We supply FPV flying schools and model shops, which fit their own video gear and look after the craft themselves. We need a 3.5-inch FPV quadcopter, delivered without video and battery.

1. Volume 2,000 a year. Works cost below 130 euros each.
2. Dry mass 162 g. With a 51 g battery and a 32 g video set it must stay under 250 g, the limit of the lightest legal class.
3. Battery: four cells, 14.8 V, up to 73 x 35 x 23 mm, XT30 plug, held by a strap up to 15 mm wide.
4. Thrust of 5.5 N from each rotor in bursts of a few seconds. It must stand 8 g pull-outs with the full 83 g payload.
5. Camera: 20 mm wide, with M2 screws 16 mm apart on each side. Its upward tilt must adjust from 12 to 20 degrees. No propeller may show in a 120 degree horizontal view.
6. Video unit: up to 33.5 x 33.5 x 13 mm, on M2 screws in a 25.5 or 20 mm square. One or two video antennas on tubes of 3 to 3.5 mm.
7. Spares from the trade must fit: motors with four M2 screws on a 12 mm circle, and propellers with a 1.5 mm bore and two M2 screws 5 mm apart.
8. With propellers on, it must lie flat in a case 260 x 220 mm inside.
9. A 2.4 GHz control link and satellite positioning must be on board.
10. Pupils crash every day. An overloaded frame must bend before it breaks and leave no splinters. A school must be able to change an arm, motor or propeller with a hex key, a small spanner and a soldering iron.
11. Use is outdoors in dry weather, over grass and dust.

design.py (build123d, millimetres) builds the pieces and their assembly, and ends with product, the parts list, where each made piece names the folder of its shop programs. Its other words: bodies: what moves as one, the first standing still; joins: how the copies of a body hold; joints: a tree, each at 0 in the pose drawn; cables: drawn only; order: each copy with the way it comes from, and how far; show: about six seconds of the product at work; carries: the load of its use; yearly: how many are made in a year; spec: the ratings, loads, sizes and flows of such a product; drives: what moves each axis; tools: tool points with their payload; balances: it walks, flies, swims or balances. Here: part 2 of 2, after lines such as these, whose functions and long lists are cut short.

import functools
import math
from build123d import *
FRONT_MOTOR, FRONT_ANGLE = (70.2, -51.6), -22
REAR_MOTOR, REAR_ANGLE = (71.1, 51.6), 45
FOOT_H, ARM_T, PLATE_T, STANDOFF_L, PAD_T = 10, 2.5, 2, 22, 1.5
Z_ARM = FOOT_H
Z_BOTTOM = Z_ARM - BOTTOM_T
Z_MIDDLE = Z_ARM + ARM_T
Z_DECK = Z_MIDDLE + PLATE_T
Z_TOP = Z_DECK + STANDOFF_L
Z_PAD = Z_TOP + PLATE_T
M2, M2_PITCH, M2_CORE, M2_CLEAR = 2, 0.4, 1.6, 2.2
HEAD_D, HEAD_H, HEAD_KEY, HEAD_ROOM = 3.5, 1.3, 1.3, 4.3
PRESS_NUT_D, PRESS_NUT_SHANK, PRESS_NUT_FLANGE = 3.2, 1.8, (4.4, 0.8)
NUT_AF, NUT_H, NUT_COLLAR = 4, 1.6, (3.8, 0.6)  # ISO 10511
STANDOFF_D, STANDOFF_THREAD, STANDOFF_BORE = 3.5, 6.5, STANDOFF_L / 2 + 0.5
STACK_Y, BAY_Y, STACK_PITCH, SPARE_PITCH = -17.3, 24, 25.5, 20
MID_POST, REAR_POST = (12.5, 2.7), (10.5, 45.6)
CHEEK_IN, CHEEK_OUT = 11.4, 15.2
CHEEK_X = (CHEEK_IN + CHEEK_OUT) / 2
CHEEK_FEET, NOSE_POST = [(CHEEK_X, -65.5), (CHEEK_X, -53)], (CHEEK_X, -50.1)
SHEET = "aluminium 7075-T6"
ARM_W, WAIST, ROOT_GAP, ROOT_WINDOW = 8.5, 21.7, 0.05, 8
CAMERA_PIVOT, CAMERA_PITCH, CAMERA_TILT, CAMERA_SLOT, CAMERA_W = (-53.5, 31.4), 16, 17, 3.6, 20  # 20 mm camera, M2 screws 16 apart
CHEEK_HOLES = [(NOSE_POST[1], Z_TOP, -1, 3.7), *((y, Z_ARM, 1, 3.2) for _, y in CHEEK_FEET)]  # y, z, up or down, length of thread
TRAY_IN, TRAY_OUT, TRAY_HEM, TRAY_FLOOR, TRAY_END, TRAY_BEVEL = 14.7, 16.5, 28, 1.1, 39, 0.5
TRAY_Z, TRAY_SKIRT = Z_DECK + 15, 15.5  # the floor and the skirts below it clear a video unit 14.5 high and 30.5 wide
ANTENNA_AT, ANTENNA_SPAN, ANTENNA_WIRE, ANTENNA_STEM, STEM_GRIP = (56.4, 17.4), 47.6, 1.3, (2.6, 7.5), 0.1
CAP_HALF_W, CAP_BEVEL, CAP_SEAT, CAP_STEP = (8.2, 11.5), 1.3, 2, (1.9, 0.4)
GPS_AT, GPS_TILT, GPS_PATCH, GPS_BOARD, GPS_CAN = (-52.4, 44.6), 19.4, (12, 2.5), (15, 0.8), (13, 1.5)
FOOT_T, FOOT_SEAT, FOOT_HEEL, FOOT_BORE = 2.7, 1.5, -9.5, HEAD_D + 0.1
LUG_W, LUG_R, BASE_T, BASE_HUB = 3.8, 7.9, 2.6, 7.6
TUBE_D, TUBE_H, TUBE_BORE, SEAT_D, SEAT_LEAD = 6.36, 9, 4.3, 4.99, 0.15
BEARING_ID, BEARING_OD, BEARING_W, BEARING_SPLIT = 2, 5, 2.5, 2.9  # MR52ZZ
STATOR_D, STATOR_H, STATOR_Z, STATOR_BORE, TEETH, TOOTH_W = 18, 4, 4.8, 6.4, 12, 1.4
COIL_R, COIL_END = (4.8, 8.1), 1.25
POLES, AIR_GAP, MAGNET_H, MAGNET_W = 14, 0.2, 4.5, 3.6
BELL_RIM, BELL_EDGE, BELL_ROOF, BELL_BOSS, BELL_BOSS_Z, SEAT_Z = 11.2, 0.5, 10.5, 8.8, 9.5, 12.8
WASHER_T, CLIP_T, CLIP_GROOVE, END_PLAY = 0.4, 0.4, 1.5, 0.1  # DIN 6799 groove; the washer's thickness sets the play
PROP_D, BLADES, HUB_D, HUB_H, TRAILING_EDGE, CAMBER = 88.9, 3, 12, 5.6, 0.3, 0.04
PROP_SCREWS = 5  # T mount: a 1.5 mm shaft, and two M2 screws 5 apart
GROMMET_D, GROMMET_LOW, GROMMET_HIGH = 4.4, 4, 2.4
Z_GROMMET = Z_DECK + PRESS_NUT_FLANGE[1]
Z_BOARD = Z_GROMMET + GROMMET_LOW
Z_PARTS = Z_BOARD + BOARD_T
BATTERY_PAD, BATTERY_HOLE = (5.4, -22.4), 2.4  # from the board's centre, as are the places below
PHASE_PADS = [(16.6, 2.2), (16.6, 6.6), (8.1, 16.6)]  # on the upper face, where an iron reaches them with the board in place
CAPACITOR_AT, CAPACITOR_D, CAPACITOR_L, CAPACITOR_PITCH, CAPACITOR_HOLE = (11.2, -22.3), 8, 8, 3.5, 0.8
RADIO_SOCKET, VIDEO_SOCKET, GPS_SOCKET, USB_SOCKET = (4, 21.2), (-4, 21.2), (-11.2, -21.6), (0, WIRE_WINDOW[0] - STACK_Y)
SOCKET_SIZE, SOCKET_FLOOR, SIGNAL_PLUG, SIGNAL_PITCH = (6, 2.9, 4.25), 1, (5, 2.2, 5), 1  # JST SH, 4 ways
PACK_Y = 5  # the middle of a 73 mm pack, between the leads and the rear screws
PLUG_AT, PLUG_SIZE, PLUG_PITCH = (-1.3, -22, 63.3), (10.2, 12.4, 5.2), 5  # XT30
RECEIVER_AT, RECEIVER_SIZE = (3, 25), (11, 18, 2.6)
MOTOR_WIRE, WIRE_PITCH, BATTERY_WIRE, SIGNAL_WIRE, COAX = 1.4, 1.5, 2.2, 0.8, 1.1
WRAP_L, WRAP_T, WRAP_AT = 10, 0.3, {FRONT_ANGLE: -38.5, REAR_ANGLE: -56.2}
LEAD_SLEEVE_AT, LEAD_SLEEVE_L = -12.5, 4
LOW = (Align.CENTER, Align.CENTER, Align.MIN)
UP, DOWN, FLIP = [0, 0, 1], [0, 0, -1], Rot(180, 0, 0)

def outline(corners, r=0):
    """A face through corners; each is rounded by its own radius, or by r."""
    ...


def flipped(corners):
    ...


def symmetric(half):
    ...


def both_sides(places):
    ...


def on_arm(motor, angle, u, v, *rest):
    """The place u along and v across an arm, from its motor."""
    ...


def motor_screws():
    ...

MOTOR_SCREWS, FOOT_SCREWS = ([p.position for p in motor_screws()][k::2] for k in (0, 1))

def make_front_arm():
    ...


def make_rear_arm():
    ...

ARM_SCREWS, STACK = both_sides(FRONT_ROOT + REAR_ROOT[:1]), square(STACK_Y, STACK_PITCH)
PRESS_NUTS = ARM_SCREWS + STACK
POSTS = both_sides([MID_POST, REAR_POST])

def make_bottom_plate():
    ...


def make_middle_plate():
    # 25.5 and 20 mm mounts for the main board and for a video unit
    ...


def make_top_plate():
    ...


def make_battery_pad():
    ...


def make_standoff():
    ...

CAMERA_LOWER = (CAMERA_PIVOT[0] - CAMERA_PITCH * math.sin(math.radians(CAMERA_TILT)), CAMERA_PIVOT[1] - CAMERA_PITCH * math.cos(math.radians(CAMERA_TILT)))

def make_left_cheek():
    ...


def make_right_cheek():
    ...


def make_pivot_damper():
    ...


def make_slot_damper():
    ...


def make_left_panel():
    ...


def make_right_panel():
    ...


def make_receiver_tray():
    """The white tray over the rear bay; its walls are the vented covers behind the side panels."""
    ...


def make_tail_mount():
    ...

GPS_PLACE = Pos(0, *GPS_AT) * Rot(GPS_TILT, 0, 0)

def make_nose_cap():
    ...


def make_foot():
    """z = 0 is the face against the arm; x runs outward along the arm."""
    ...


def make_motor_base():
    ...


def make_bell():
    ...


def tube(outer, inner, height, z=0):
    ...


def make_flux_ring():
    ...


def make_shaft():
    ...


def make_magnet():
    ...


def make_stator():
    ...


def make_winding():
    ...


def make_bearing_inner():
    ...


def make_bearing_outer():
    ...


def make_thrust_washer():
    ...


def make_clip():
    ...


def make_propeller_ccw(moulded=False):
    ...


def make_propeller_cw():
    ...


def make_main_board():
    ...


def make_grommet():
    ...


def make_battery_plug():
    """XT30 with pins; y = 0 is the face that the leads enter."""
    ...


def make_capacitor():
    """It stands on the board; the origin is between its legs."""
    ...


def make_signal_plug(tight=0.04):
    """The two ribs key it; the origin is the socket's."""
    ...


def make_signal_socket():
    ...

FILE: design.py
def make_receiver():
    w, length, h = RECEIVER_SIZE
    with BuildPart() as part:
        Box(w, length, h, align=LOW)
        fillet(part.edges().filter_by(Axis.Y), 0.6)
        with Locations((0, length / 2 - 3, h)):
            Cylinder(1, 1.4, align=LOW)  # U.FL socket and plug
    return part.part


def make_satellite_receiver():
    with BuildPart() as part:
        top = 0
        for size, h in (GPS_PATCH, GPS_BOARD, GPS_CAN):
            with BuildSketch(Plane.XY.offset(top)):
                RectangleRounded(size, size, 0.8)
            extrude(amount=-h)
            top -= h
    return part.part


def make_antenna():
    tip, wire = ANTENNA_SPAN / 2, ANTENNA_WIRE / 2
    with BuildPart() as part:
        with BuildSketch():
            with BuildLine():
                ThreePointArc((-6.7, 1.2), (0, 2), (6.7, 1.2))
                Polyline((6.7, 1.2), (6.7, wire), (12.3, wire), (12.8, 1), (tip - 0.6, 1), (tip, 0.5), (tip, 0), (-tip, 0), (-tip, 0.5), (0.6 - tip, 1), (-12.8, 1), (-12.3, wire), (-6.7, wire), (-6.7, 1.2))
            make_face()
        revolve(axis=Axis.X)
        with BuildSketch(Plane.XZ):
            Circle(ANTENNA_STEM[0] / 2)
        extrude(amount=ANTENNA_STEM[1])
    return part.part


def make_wire_wrap():
    """Cloth tape round an arm and its three leads; x runs along the arm."""
    with BuildPart() as part:
        with BuildSketch(Plane.YZ):
            inside = outline(symmetric([(ARM_W / 2, 0), (ARM_W / 2, ARM_T), (WIRE_PITCH + 0.6, ARM_T + MOTOR_WIRE + 0.1)]))
            add(inside)
            offset(amount=WRAP_T)
            add(inside, mode=Mode.SUBTRACT)
        extrude(amount=WRAP_L / 2, both=True)
    return part.part


def make_lead_sleeve():
    with BuildPart() as part:
        with BuildSketch(Plane.YZ):
            SlotCenterToCenter(2 * WIRE_PITCH, MOTOR_WIRE + 0.6)
            SlotCenterToCenter(2 * WIRE_PITCH, MOTOR_WIRE + 0.05, mode=Mode.SUBTRACT)
        extrude(amount=LEAD_SLEEVE_L / 2, both=True)
    return part.part


# ---- Fasteners
def make_screw(length):
    """ISO 7380 pattern M2 button head."""
    with BuildPart() as part:
        with BuildSketch(Plane.XZ):
            with BuildLine():
                Polyline((1, HEAD_H), (0, HEAD_H), (0, -length), (M2 / 2 - 0.2, -length), (M2 / 2, 0.2 - length), (M2 / 2, 0), (HEAD_D / 2, 0), (HEAD_D / 2, 0.3))
                RadiusArc((HEAD_D / 2, 0.3), (1, HEAD_H), -1.7)
            make_face()
        revolve()
        with BuildSketch(Plane.XY.offset(HEAD_H)):
            RegularPolygon(HEAD_KEY / 2, 6, major_radius=False)
        extrude(amount=-0.9, mode=Mode.SUBTRACT)
    return part.part


def make_nut():
    with BuildPart() as part:
        with BuildSketch():
            RegularPolygon(NUT_AF / 2, 6, major_radius=False)
            Circle(M2 / 2, mode=Mode.SUBTRACT)
        extrude(amount=NUT_H)
        add(tube(NUT_COLLAR[0], M2, NUT_COLLAR[1], NUT_H))
    return part.part


def make_press_nut():
    with BuildPart() as part:
        add(tube(PRESS_NUT_FLANGE[0], M2, PRESS_NUT_FLANGE[1]))
        add(tube(PRESS_NUT_D, M2, PRESS_NUT_SHANK, -PRESS_NUT_SHANK))
    return part.part


# ---- Places
# name, motor, the arm's direction, side, sense of turning seen from above
ROTORS = [("front left", FRONT_MOTOR, FRONT_ANGLE, 1, -1), ("front right", FRONT_MOTOR, FRONT_ANGLE, -1, 1), ("rear left", REAR_MOTOR, REAR_ANGLE, 1, 1), ("rear right", REAR_MOTOR, REAR_ANGLE, -1, -1)]
MOTORS = [Pos(s * m[0], m[1], Z_MIDDLE) * Rot(0, 0, a if s > 0 else 180 - a) for _, m, a, s, _ in ROTORS]
BELLS = [Pos(s * m[0], m[1], Z_MIDDLE) * Rot(0, 0, -90) for _, m, _, s, _ in ROTORS]
OVER = Pos(0, 0, Z_MIDDLE) * Rot(0, 180, 0)  # a right arm is a left one turned over
BEARING_Z = (0, TUBE_H - BEARING_W)
SOCKETS = [(x, STACK_Y + y, Z_PARTS) for x, y in (RADIO_SOCKET, GPS_SOCKET)]


def in_cheek(s, at, turn=0):
    return Pos(s * CHEEK_IN, *at) * Rot(turn, 0, 0) * Location(Plane(origin=(0, 0, 0), x_dir=(0, 1, 0), z_dir=(s, 0, 0)))


if __name__ == "__main__":
    front_arm, rear_arm, standoff, foot, nut, press_nut, grommet = make_front_arm(), make_rear_arm(), make_standoff(), make_foot(), make_nut(), make_press_nut(), make_grommet()
    base, bell, ring, shaft, magnet, stator, winding = make_motor_base(), make_bell(), make_flux_ring(), make_shaft(), make_magnet(), make_stator(), make_winding()
    inner, outer, washer, clip, wrap, sleeve = make_bearing_inner(), make_bearing_outer(), make_thrust_washer(), make_clip(), make_wire_wrap(), make_lead_sleeve()
    pivot_damper, slot_damper, cw, ccw = make_pivot_damper(), make_slot_damper(), make_propeller_cw(), make_propeller_ccw()
    socket, signal_plug = make_signal_socket(), make_signal_plug()
    screw = {length: make_screw(length) for length in (4, 5, 6, 7, 8, 12, 18)}
    assembly = Compound(children=[
        Pos(0, 0, Z_BOTTOM) * make_bottom_plate(),  # Bottom plate-1
        Pos(0, 0, Z_MIDDLE) * make_middle_plate(),  # Middle plate-1
        Pos(0, 0, Z_TOP) * make_top_plate(),  # Top plate-1
        Pos(0, 0, Z_PAD) * make_battery_pad(),  # Battery pad-1
        *[place * front_arm for place in (Pos(0, 0, Z_ARM), OVER)],  # Front arm
        *[place * rear_arm for place in (Pos(0, 0, Z_ARM), OVER)],  # Rear arm
        *[Pos(*p, Z_DECK) * press_nut for p in PRESS_NUTS],  # Press nut
        *[Pos(*p, Z_DECK) * standoff for p in POSTS],  # Standoff
        Location() * make_left_cheek(),  # Left cheek-1
        Location() * make_right_cheek(),  # Right cheek-1
        *[in_cheek(s, CAMERA_PIVOT) * pivot_damper for s in (1, -1)],  # Pivot damper
        *[in_cheek(s, CAMERA_LOWER, -CAMERA_TILT) * slot_damper for s in (1, -1)],  # Slot damper
        Location() * make_left_panel(),  # Left side panel-1
        Location() * make_right_panel(),  # Right side panel-1
        Location() * make_receiver_tray(),  # Receiver tray-1
        Location() * make_tail_mount(),  # Tail mount-1
        Location() * make_nose_cap(),  # Nose cap-1
        *[m * Pos(0, 0, -ARM_T) * foot for m in MOTORS],  # Foot
        *[m * base for m in MOTORS],  # Motor base
        *[m * stator for m in MOTORS],  # Stator
        *[m * winding for m in MOTORS],  # Winding
        *[m * Pos(0, 0, z) * outer for m in MOTORS for z in BEARING_Z],  # Bearing outer ring
        *[m * Pos(0, 0, z) * inner for m in MOTORS for z in BEARING_Z],  # Bearing inner ring
        *[b * bell for b in BELLS],  # Bell
        *[b * ring for b in BELLS],  # Flux ring
        *[b * Rot(0, 0, 360 * k / POLES) * magnet for b in BELLS for k in range(POLES)],  # Magnet
        *[b * shaft for b in BELLS],  # Shaft
        *[b * Pos(0, 0, -WASHER_T) * washer for b in BELLS],  # Thrust washer
        *[b * Pos(0, 0, -WASHER_T - CLIP_T) * clip for b in BELLS],  # Shaft clip
        *[b * Pos(0, 0, SEAT_Z) * cw for b, r in zip(BELLS, ROTORS) if r[4] < 0],  # Propeller CW
        *[b * Pos(0, 0, SEAT_Z) * ccw for b, r in zip(BELLS, ROTORS) if r[4] > 0],  # Propeller CCW
        *[m * Pos(WRAP_AT[r[2]], 0, -ARM_T) * wrap for m, r in zip(MOTORS, ROTORS)],  # Wire wrap
        *[m * Pos(LEAD_SLEEVE_AT, 0, MOTOR_WIRE / 2 + 0.3) * sleeve for m in MOTORS],  # Lead sleeve
        Pos(0, STACK_Y, Z_BOARD) * make_main_board(),  # Main board-1
        *[Pos(*p, Z_GROMMET) * grommet for p in STACK],  # Grommet
        *[Pos(*p, Z_PARTS + GROMMET_HIGH) * nut for p in STACK],  # Board nut
        Pos(0, STACK_Y, Z_PARTS) * Pos(CAPACITOR_AT) * make_capacitor(),  # Capacitor-1
        *[Pos(*p) * socket for p in SOCKETS],  # Signal socket
        *[Pos(*p) * signal_plug for p in SOCKETS],  # Signal plug
        Pos(*PLUG_AT) * make_battery_plug(),  # Battery plug-1
        Pos(*RECEIVER_AT, TRAY_Z + TRAY_FLOOR) * make_receiver(),  # Control receiver-1
        Pos(0, *ANTENNA_AT) * make_antenna(),  # Antenna-1
        GPS_PLACE * make_satellite_receiver(),  # Satellite receiver-1
        *[m * Pos(p) * Pos(0, 0, -ARM_T) * FLIP * screw[5] for m in MOTORS for p in MOTOR_SCREWS],  # Motor screw
        *[m * Pos(p) * Pos(0, 0, -ARM_T - FOOT_SEAT) * FLIP * screw[6] for m in MOTORS for p in FOOT_SCREWS],  # Foot screw
        *[b * Pos(s * PROP_SCREWS / 2, 0, SEAT_Z + HUB_H) * screw[8] for b in BELLS for s in (1, -1)],  # Propeller screw
        *[Pos(*p, Z_BOTTOM) * FLIP * screw[7] for p in ARM_SCREWS],  # Arm screw
        *[Pos(*p, Z_BOTTOM) * FLIP * screw[12] for p in both_sides([MID_POST])],  # Long arm screw
        *[Pos(*p, Z_ARM) * FLIP * screw[18] for p in STACK],  # Board screw
        *[Pos(*p, Z_BOTTOM) * FLIP * screw[4] for p in both_sides(CHEEK_FEET)],  # Cheek screw
        *[Pos(*p, Z_MIDDLE) * FLIP * screw[6] for p in both_sides([REAR_POST])],  # Tail screw
        *[Pos(*p, Z_PAD) * screw[6] for p in POSTS],  # Top screw
        *[Pos(*p, Z_PAD + CAP_SEAT) * screw[7] for p in both_sides([NOSE_POST])],  # Nose screw
    ])


def copies(name, *numbers):
    return [f"{name}-{n}" for n in numbers]


def made(folder, material, finish, **more):
    return {"folder": folder, "material": material, "finish": finish, **more}


def thread(male, start, end):
    return {"male": male, "d": M2, "pitch": M2_PITCH, "from": list(start), "to": list(end)}


def button_screw(length):
    return {"bought": f"button head socket screw M2x{length}, ISO 7380 pattern, with nylon locking patch", "material": "stainless steel 304", "finish": "stainless steel", "threads": [thread(True, (0, 0, 0), (0, 0, -length))]}


SOFT, PRINTED, TEAL, GRAPHITE, BLACK_METAL = "TPU", "PETG", "#35c4b5 plastic", "#2b2b2d anodised", "#1c1c1e anodised"
STATOR_UNIT = "wound brushless motor stator 1804, 12 slots, 3450 rpm/V, 16.8 V 20 A peak"
BEARING_UNIT = "ball bearing MR52ZZ 2 x 5 x 2.5"
PIECES = {
    "Bottom plate": made("bottom_plate", SHEET, GRAPHITE),
    "Middle plate": made("middle_plate", SHEET, GRAPHITE),
    "Top plate": made("top_plate", SHEET, GRAPHITE),
    "Front arm": made("front_arm", SHEET, GRAPHITE),
    "Rear arm": made("rear_arm", SHEET, GRAPHITE),
    "Battery pad": made("battery_pad", "rubber", "#3c3c3e rubber"),
    "Standoff": made("standoff", "aluminium 6061-T6", BLACK_METAL, threads=[thread(False, (0, 0, 0), (0, 0, STANDOFF_THREAD)), thread(False, (0, 0, STANDOFF_L), (0, 0, STANDOFF_L - STANDOFF_THREAD))]),

    **{f"{name} cheek": made(f"{name.lower()}_cheek", "aluminium 7075-T6", BLACK_METAL,
                             threads=[thread(False, (s * CHEEK_X, y, z), (s * CHEEK_X, y, z + way * length)) for y, z, way, length in CHEEK_HOLES])
       for name, s in (("Left", 1), ("Right", -1))},
    "Pivot damper": made("pivot_damper", "silicone", "black rubber"),
    "Slot damper": made("slot_damper", "silicone", "black rubber"),
    "Left side panel": made("left_panel", PRINTED, TEAL),
    "Right side panel": made("right_panel", PRINTED, TEAL),
    "Receiver tray": made("receiver_tray", PRINTED, "#dcdcde plastic"),
    "Tail mount": made("tail_mount", SOFT, TEAL),
    "Nose cap": made("nose_cap", PRINTED, TEAL),
    "Foot": made("foot", SOFT, TEAL),
    "Motor base": made("motor_base", "aluminium 7075-T6", BLACK_METAL, threads=[thread(False, p.position, p.position + (0, 0, BASE_T)) for p in motor_screws()]),
    "Bell": made("bell", "aluminium 7075-T6", BLACK_METAL, threads=[thread(False, (s * PROP_SCREWS / 2, 0, SEAT_Z), (s * PROP_SCREWS / 2, 0, BELL_BOSS_Z)) for s in (1, -1)]),
    "Flux ring": made("flux_ring", "mild steel S235", "#1c1c1e paint"),
    "Shaft": made("shaft", "stainless steel 420", "stainless steel"),
    "Propeller CW": made("propeller_cw", "PC", "#66666a clear plastic"),
    "Propeller CCW": made("propeller_ccw", "PC", "#66666a clear plastic"),
    "Main board": made("main_board", "FR4", "black plastic"),
    "Stator": {"bought": STATOR_UNIT, "material": "electrical steel M270-35A", "finish": "#4c5a46 paint", "grams": 3},
    "Winding": {"bought": STATOR_UNIT, "material": "copper", "finish": "copper", "grams": 2.2},
    "Magnet": {"bought": "neodymium arc magnet N52H 3.6 x 4.5 x 1.2", "material": "steel", "finish": "nickel", "grams": 0.14},
    "Bearing outer ring": {"bought": BEARING_UNIT, "material": "bearing steel 100Cr6", "finish": "steel", "grams": 0.15},
    "Bearing inner ring": {"bought": BEARING_UNIT, "material": "bearing steel 100Cr6", "finish": "steel", "grams": 0.05},
    "Thrust washer": {"bought": "brass shim washer 2.1 x 3.2 x 0.4", "material": "brass C260", "finish": "brass"},
    "Shaft clip": {"bought": "DIN6799 1.5"},
    "Wire wrap": {"bought": "adhesive cloth tape 10 wide", "material": "fabric", "finish": "#333335 fabric"},
    "Lead sleeve": {"bought": "heat-shrink sleeve 4 long", "material": "rubber", "finish": "#333335 rubber"},
    "Grommet": {"bought": "silicone flight controller grommet M2 x 8", "material": "silicone", "finish": "black rubber"},
    "Capacitor": {"bought": "solid polymer capacitor 330 uF 25 V, 8 x 8, 18 mOhm, 4 A ripple", "finish": "black plastic", "grams": 0.7},
    "Battery plug": {"bought": "XT30U-M battery plug 30 A", "material": "PA6", "finish": "#e8be52 plastic", "grams": 1},
    "Signal socket": {"bought": "JST SH socket BM04B-SRSS-TB, 4 ways, 1 A", "material": "PA6", "finish": "black plastic"},
    "Signal plug": {"bought": "JST SH plug SHR-04V-S, 4 ways, 1 A", "material": "PA6", "finish": "black plastic"},
    "Control receiver": {"bought": "2.4 GHz ExpressLRS serial receiver 5 V 0.1 A, sleeved", "finish": "#27498f plastic", "grams": 0.8},
    "Antenna": {"bought": "2.4 GHz T antenna with U.FL lead", "material": "TPE", "finish": "black plastic", "grams": 0.9},  # a copper dipole in a soft jacket
    "Satellite receiver": {"bought": "M10 GNSS receiver 15 x 15 with patch antenna, 5 V 0.03 A", "finish": "#c9b79a plastic", "grams": 2.7},
    "Press nut": {"bought": "press nut M2, hardened, with a straight knurl that cuts its own seat", "material": "stainless steel 420", "finish": "stainless steel", "threads": [thread(False, (0, 0, -PRESS_NUT_SHANK), (0, 0, PRESS_NUT_FLANGE[1]))]},
    "Board nut": {"bought": "ISO10511 M2"},
    **{name: button_screw(length) for name, length in (("Motor screw", 5), ("Foot screw", 6), ("Propeller screw", 8), ("Arm screw", 7), ("Long arm screw", 12), ("Board screw", 18), ("Cheek screw", 4), ("Tail screw", 6), ("Top screw", 6), ("Nose screw", 7))},
}

ARMS = ["Front arm-1", "Front arm-2", "Rear arm-1", "Rear arm-2"]
PROPELLERS = ["Propeller CW-1", "Propeller CCW-1", "Propeller CCW-2", "Propeller CW-2"]
CHEEKS = ["Left cheek-1", "Right cheek-1"]
ALL_PRESS_NUTS = copies("Press nut", *range(1, len(PRESS_NUTS) + 1))


def put(names, way=None, travel=12, **more):
    return {"put": [names] if isinstance(names, str) else names, **({"from": way, "travel": travel} if way else {}), **more}


def of_motor(name, n, each):
    return copies(name, *range(each * (n - 1) + 1, each * n + 1))


def rotor_body(n):
    return [*(f"{name}-{n}" for name in ("Bell", "Flux ring", "Shaft", "Thrust washer", "Shaft clip")), PROPELLERS[n - 1],
            *of_motor("Magnet", n, POLES), *of_motor("Bearing inner ring", n, 2), *of_motor("Propeller screw", n, 2)]


def motor_joins(n):
    return [[f"Stator-{n}", f"Motor base-{n}", "glue"], [f"Flux ring-{n}", f"Bell-{n}", "glue"], [f"Shaft-{n}", f"Bell-{n}", "press"], [f"Shaft clip-{n}", f"Shaft-{n}", "snap"],
            *([ring, f"Motor base-{n}", "press"] for ring in of_motor("Bearing outer ring", n, 2)),
            *([magnet, f"Flux ring-{n}", "glue"] for magnet in of_motor("Magnet", n, POLES)),
            [f"Wire wrap-{n}", ARMS[n - 1], "glue"]]


def motor_steps(n):
    lower, upper = zip(of_motor("Bearing outer ring", n, 2), of_motor("Bearing inner ring", n, 2))
    return [{"group": f"rotor {n}", "steps": [put(f"Bell-{n}"), put(f"Shaft-{n}", DOWN, 14), put(f"Flux ring-{n}", DOWN), put(of_motor("Magnet", n, POLES), DOWN)]},
            {"group": f"motor {n}", "steps": [put(f"Motor base-{n}"), put(list(lower), DOWN), put(list(upper), UP), put([f"Stator-{n}", f"Winding-{n}"], UP), put(f"@rotor {n}", UP, 16),
                                              put(f"Thrust washer-{n}", DOWN), put(f"Shaft clip-{n}", [0, 1, 0])]},
            put(f"@motor {n}", UP), put(of_motor("Motor screw", n, 2), DOWN), put(f"Foot-{n}", DOWN), put(of_motor("Foot screw", n, 2), DOWN)]


ORDER = [
    put("Bottom plate-1"), *(put(name, UP) for name in ARMS),
    {"group": "middle plate", "steps": [put("Middle plate-1"), put(ALL_PRESS_NUTS, UP)]}, put("@middle plate", UP),
    put(copies("Arm screw", *range(1, 7)), DOWN), put(copies("Board screw", 1, 2, 3, 4), DOWN, 20),
    put(copies("Standoff", 1, 2, 3, 4), UP), put(copies("Long arm screw", 1, 2) + copies("Tail screw", 1, 2), DOWN, 15),
    *(step for n in range(1, 5) for step in motor_steps(n)),
    put(copies("Lead sleeve", 1, 2, 3, 4), in_place="threaded"),
    {"group": "board", "steps": [put("Main board-1"), put(copies("Signal socket", 1, 2), UP), put("Capacitor-1", UP), put(copies("Grommet", 1, 2, 3, 4), UP)]},
    put("@board", UP, 25), put(copies("Board nut", 1, 2, 3, 4), UP), put(copies("Signal plug", 1, 2), UP),  # the motors' leads are now soldered, from above
    put(copies("Wire wrap", 1, 2, 3, 4), in_place="wound"),
    put("Tail mount-1", UP, 25), put("Antenna-1", [0, 1, 0]),
    {"group": "tray", "steps": [put("Receiver tray-1"), put("Control receiver-1", UP)]}, put("@tray", UP),
    put(["Left side panel-1", "Right side panel-1"], UP, 32),
    *(step for n, (cheek, s) in enumerate(zip(CHEEKS, (1, -1)), 1) for step in (
        {"group": f"cheek {n}", "steps": [put(cheek), put([f"Pivot damper-{n}", f"Slot damper-{n}"], [-s, 0, 0])]}, put(f"@cheek {n}", [0, -1, 0], 30))),
    put(copies("Cheek screw", 1, 2, 3, 4), DOWN),
    put("Top plate-1", UP), put(copies("Top screw", 1, 2, 3, 4), UP),
    put("Battery plug-1", UP),  # it comes on its leads with the board, and is fed up through the top plate's window
    {"group": "nose", "steps": [put("Nose cap-1"), put("Satellite receiver-1", list(Vector(DOWN).rotate(Axis.X, GPS_TILT)))]}, put("@nose", UP), put(copies("Nose screw", 1, 2), UP),
    put("Battery pad-1", UP, 5), put(PROPELLERS, UP), put(copies("Propeller screw", *range(1, 9)), UP),
]


def cable(d, finish, *places):
    return {"d": d, "finish": finish, "through": [["frame", list(at), list(way)] for at, way in places]}


# From the board's centre: the places where the leads of the three phases climb round its edge at the front (-1) and at the rear (1), and the ways they lie on their pads
PHASE_WAYS = {-1: [[((20.3, 11.6, 16.8), (-0.8, -1, 1)), ((19.4, 7.3, 21), (-0.1, -1, 0.5))], [((19.7, 13.1, 18), (-0.3, -0.4, 1)), ((19.4, 10.6, 21), (-0.2, -1, 0.6))],
                   [((18.8, 15.7, 17.9), (-0.5, 0, 1)), ((17.5, 16.5, 22), (-0.7, 0.1, 1)), ((12.3, 16.3, 23.6), (-1, 0, -0.2))]],
              1: [[((20.1, 15.2, 16.6), (-0.6, -1, 0.7)), ((19.4, 6.9, 21.2), (-0.3, -1, 0.5))], [((19.4, 16.9, 17.6), (-0.5, -0.7, 1)), ((18.3, 12.6, 21.4), (-0.3, -1, 0.5))],
                  [((18.2, 18.7, 17), (-1, -0.6, 1)), ((14.7, 17.4, 20), (-1, -0.3, 0.6)), ((11.8, 16.9, 21.4), (-1, -0.2, 0.3))]]}
PHASE_ENDS = [(-1, -0.8, -0.2), (-0.7, -1, -0.2), (-1, 0.1, -0.3)]


def phase_lead(motor, angle, s, k):
    """One of a motor's three leads: from the winding along the arm, over the middle plate, through the panel's notch, to its pad on top of the board."""
    v, low, high = k * WIRE_PITCH, Z_MIDDLE + MOTOR_WIRE / 2 + 0.03, Z_DECK + MOTOR_WIRE / 2 + 0.15
    quarter = 1 if angle > 0 else -1
    inward = on_arm((0, 0), angle, -1, 0, 0)
    wrap_end = WRAP_AT[angle] - WRAP_L / 2
    rank = 1 + quarter * k
    inside = [*PHASE_WAYS[quarter][rank], ((*PHASE_PADS[rank], Z_PARTS + MOTOR_WIRE / 2), PHASE_ENDS[rank])]
    places = [(on_arm(motor, angle, -5.6, v, Z_MIDDLE + STATOR_Z - COIL_END - MOTOR_WIRE / 2), (*inward[:2], -0.6)),
              (on_arm(motor, angle, LEAD_SLEEVE_AT + LEAD_SLEEVE_L / 2, v, low + 0.27), inward), (on_arm(motor, angle, LEAD_SLEEVE_AT - LEAD_SLEEVE_L / 2, v, low + 0.27), inward),
              (on_arm(motor, angle, -22, v, low), inward), (on_arm(motor, angle, wrap_end, v, low), inward), (on_arm(motor, angle, wrap_end - 7.5, v, high), inward),
              *(((x, STACK_Y + quarter * y, z), (u, quarter * v, w)) for (x, y, z), (u, v, w) in inside)]
    return cable(MOTOR_WIRE, "black rubber", *[(flipped([at])[0], flipped([way])[0]) if s < 0 else (at, way) for at, way in places])


def battery_lead(s, finish):
    """A lead from its hole in the board to its pin in the plug, its braided sleeve, and the shrink sleeve over the joint at the pin."""
    x, y, z = PLUG_AT
    sleeved = [((x + s * PLUG_PITCH / 2, y - run, z - 0.1 * run), (0, 1, 0.1)) for run in (6, 0)]
    rising = [((s * BATTERY_PAD[0], STACK_Y + BATTERY_PAD[1], Z_PARTS), UP), ((s * 1.6, -39.6, Z_TOP), (0, -0.05, 1)), ((s * 1.5, -41, 51), (0, 0.05, 1))]
    braid = cable(BATTERY_WIRE + 0.4, finish.replace("rubber", "fabric"), *rising, *sleeved)
    return [cable(BATTERY_WIRE, finish, *rising, *sleeved), braid, cable(BATTERY_WIRE + 0.5, finish, *sleeved)]


def signal_leads(socket, *places):
    """Four wires side by side from a plug: 5 V, ground, and the two serial lines."""
    places = [((*socket[:2], Z_PARTS + SOCKET_FLOOR + SIGNAL_PLUG[2]), UP), *places]
    return [cable(SIGNAL_WIRE, f"{colour} rubber", *[((x + (k - 1.5) * SIGNAL_PITCH, y, z), way) for (x, y, z), way in places]) for k, colour in enumerate(("#c8322f", "black", "#d8c23a", "white"))]


Z_RECEIVER = TRAY_Z + TRAY_FLOOR
GPS_PADS = GPS_PLACE * Pos(-5.2, GPS_BOARD[0] / 2 - 0.45, -GPS_PATCH[1] - GPS_BOARD[1])

# Battery rail: 4S pack, 14.8 V, through the XT30 plug and two 16 AWG silicone leads in braided sleeves, with a capacitor and a suppressor diode across it. It gives 3 A in a hover.
# The board's planes and the leads bear the drives' rated 44 A steadily, and the 80 A of full throttle for seconds; the plug, is rated 30 A steadily.
#   The processor reads the pack's voltage, and its current through a shunt; its firmware warns the pilot, and cuts the throttle back when the mean of ten seconds passes 30 A.
#   Four three-phase bridges on the main board each drive a motor through three soldered 22 AWG leads (20 A peak), and commutate by back-EMF. Each has programming pads.
#   The pack is the pilot's. Its strap comes loose in the box, and goes under the top plate through the side panels' notches.
# 10 V rail: regulator on the main board, 0.04 A drawn of 0.1; feeds the four gate drivers and their bootstraps.
# 5 V rail: step-down converter on the main board, 0.35 A drawn; feeds the 3.3 V regulator, the control receiver (0.1 A, UART 1) and the satellite receiver (0.03 A, UART 2), each through four wires and a keyed plug.
#   A third socket gives a video unit the battery rail and UART 3.
# 3.3 V rail: regulator on the main board, 0.2 A drawn of 0.5; feeds processor, inertial sensor, barometer, current amplifier, log memory and the four speed controllers' processors.
# Stop: the radio's arming switch, or loss of the link, turns all gates off; pulling the XT30 is the only hard disconnect. There is no brake, encoder or fuse.
CABLES = [*(phase_lead(motor, angle, s, k) for _, motor, angle, s, _ in ROTORS for k in (-1, 0, 1)), *battery_lead(-1, "#c8322f rubber"), *battery_lead(1, "black rubber"),
          *signal_leads(SOCKETS[0], ((RECEIVER_AT[0], RECEIVER_AT[1] - RECEIVER_SIZE[1] / 2, Z_RECEIVER + RECEIVER_SIZE[2] / 2 + 0.3), (0, 1, -0.1))),
          *signal_leads(SOCKETS[1], *(((GPS_PADS * Pos(0, 0, z)).position, Vector(UP).rotate(Axis.X, GPS_TILT)) for z in (-6.5, 0))),
          cable(COAX, "black rubber", ((RECEIVER_AT[0], RECEIVER_AT[1] + RECEIVER_SIZE[1] / 2 - 2, Z_RECEIVER + RECEIVER_SIZE[2] + 0.8), (0, 1, 0)), ((1.5, 43, 26), (-0.15, 0.15, -1)),
                ((0, ANTENNA_AT[0] - ANTENNA_STEM[1], ANTENNA_AT[1]), (0, 1, 0)))]

KV, RATED_A, PEAK_A, LOADED_RPM, THRUST = 3450, 11, 20, 31000, 5.5
KT = 60 / (2 * math.pi * KV)


def spin(turns, seconds, *trim):
    return {"move": {r[0]: 360 * r[4] * (turns + t) for r, t in zip(ROTORS, trim or (0,) * 4)}, "seconds": seconds, "steady": True}


product = {
    "name": "3.5-inch deadcat FPV quadcopter",
    "yearly": 2000,
    "pieces": PIECES,
    "bodies": {"frame": [], **{f"{r[0]} rotor": rotor_body(n) for n, r in enumerate(ROTORS, 1)}},
    "joins": [*(join for n in range(1, 5) for join in motor_joins(n)), *([nut, "Middle plate-1", "press"] for nut in ALL_PRESS_NUTS),
              *([f"{kind} damper-{n}", cheek, "snap"] for kind in ("Pivot", "Slot") for n, cheek in enumerate(CHEEKS, 1)), *([g, "Main board-1", "snap"] for g in copies("Grommet", 1, 2, 3, 4)),
              ["Battery pad-1", "Top plate-1", "glue"], ["Control receiver-1", "Receiver tray-1", "glue"], ["Satellite receiver-1", "Nose cap-1", "glue"],  # adhesive film
              *([name, "Main board-1", "solder"] for name in ["Capacitor-1", *copies("Signal socket", 1, 2)]),
              *([f"Signal plug-{n}", f"Signal socket-{n}", "press"] for n in (1, 2)),  # a friction lock that pulls apart by hand
              ["Antenna-1", "Tail mount-1", "snap"]],
    "joints": [{"name": name, "type": "hinge", "on": "frame", "moves": f"{name} rotor", "at": [s * motor[0], motor[1], Z_MIDDLE + TUBE_H / 2], "axis": UP} for name, motor, _, s, _ in ROTORS],
    "drives": [{"joint": r[0], "by": [f"Stator-{n}", f"Flux ring-{n}"], "rated": round(KT * RATED_A, 3), "peak": round(KT * PEAK_A, 3), "speed": 6 * LOADED_RPM} for n, r in enumerate(ROTORS, 1)],
    "tools": [{"on": "Battery pad-1", "at": [0, PACK_Y, Z_PAD + PAD_T], "payload_kg": 0.083}],
    "balances": True,
    "cables": CABLES,
    "order": ORDER,
    "show": [spin(1, 1.2), spin(4, 1.5), spin(8, 1.5, 1, -1, -1, 1), spin(14, 1.8, 0, -2, 0, 2)],
    "carries": [{"on": ["Battery pad-1"], "newtons": 7}],  # the payload in an 8 g pull-out
    "spec": {"grams": 162, "volts": 14.8, "mates": [["Middle plate-1", f"holes {STACK_PITCH}"]],
             "loads": [{"on": name, "newtons": THRUST, "way": UP} for name in copies("Bell", 1, 2, 3, 4)]},
}
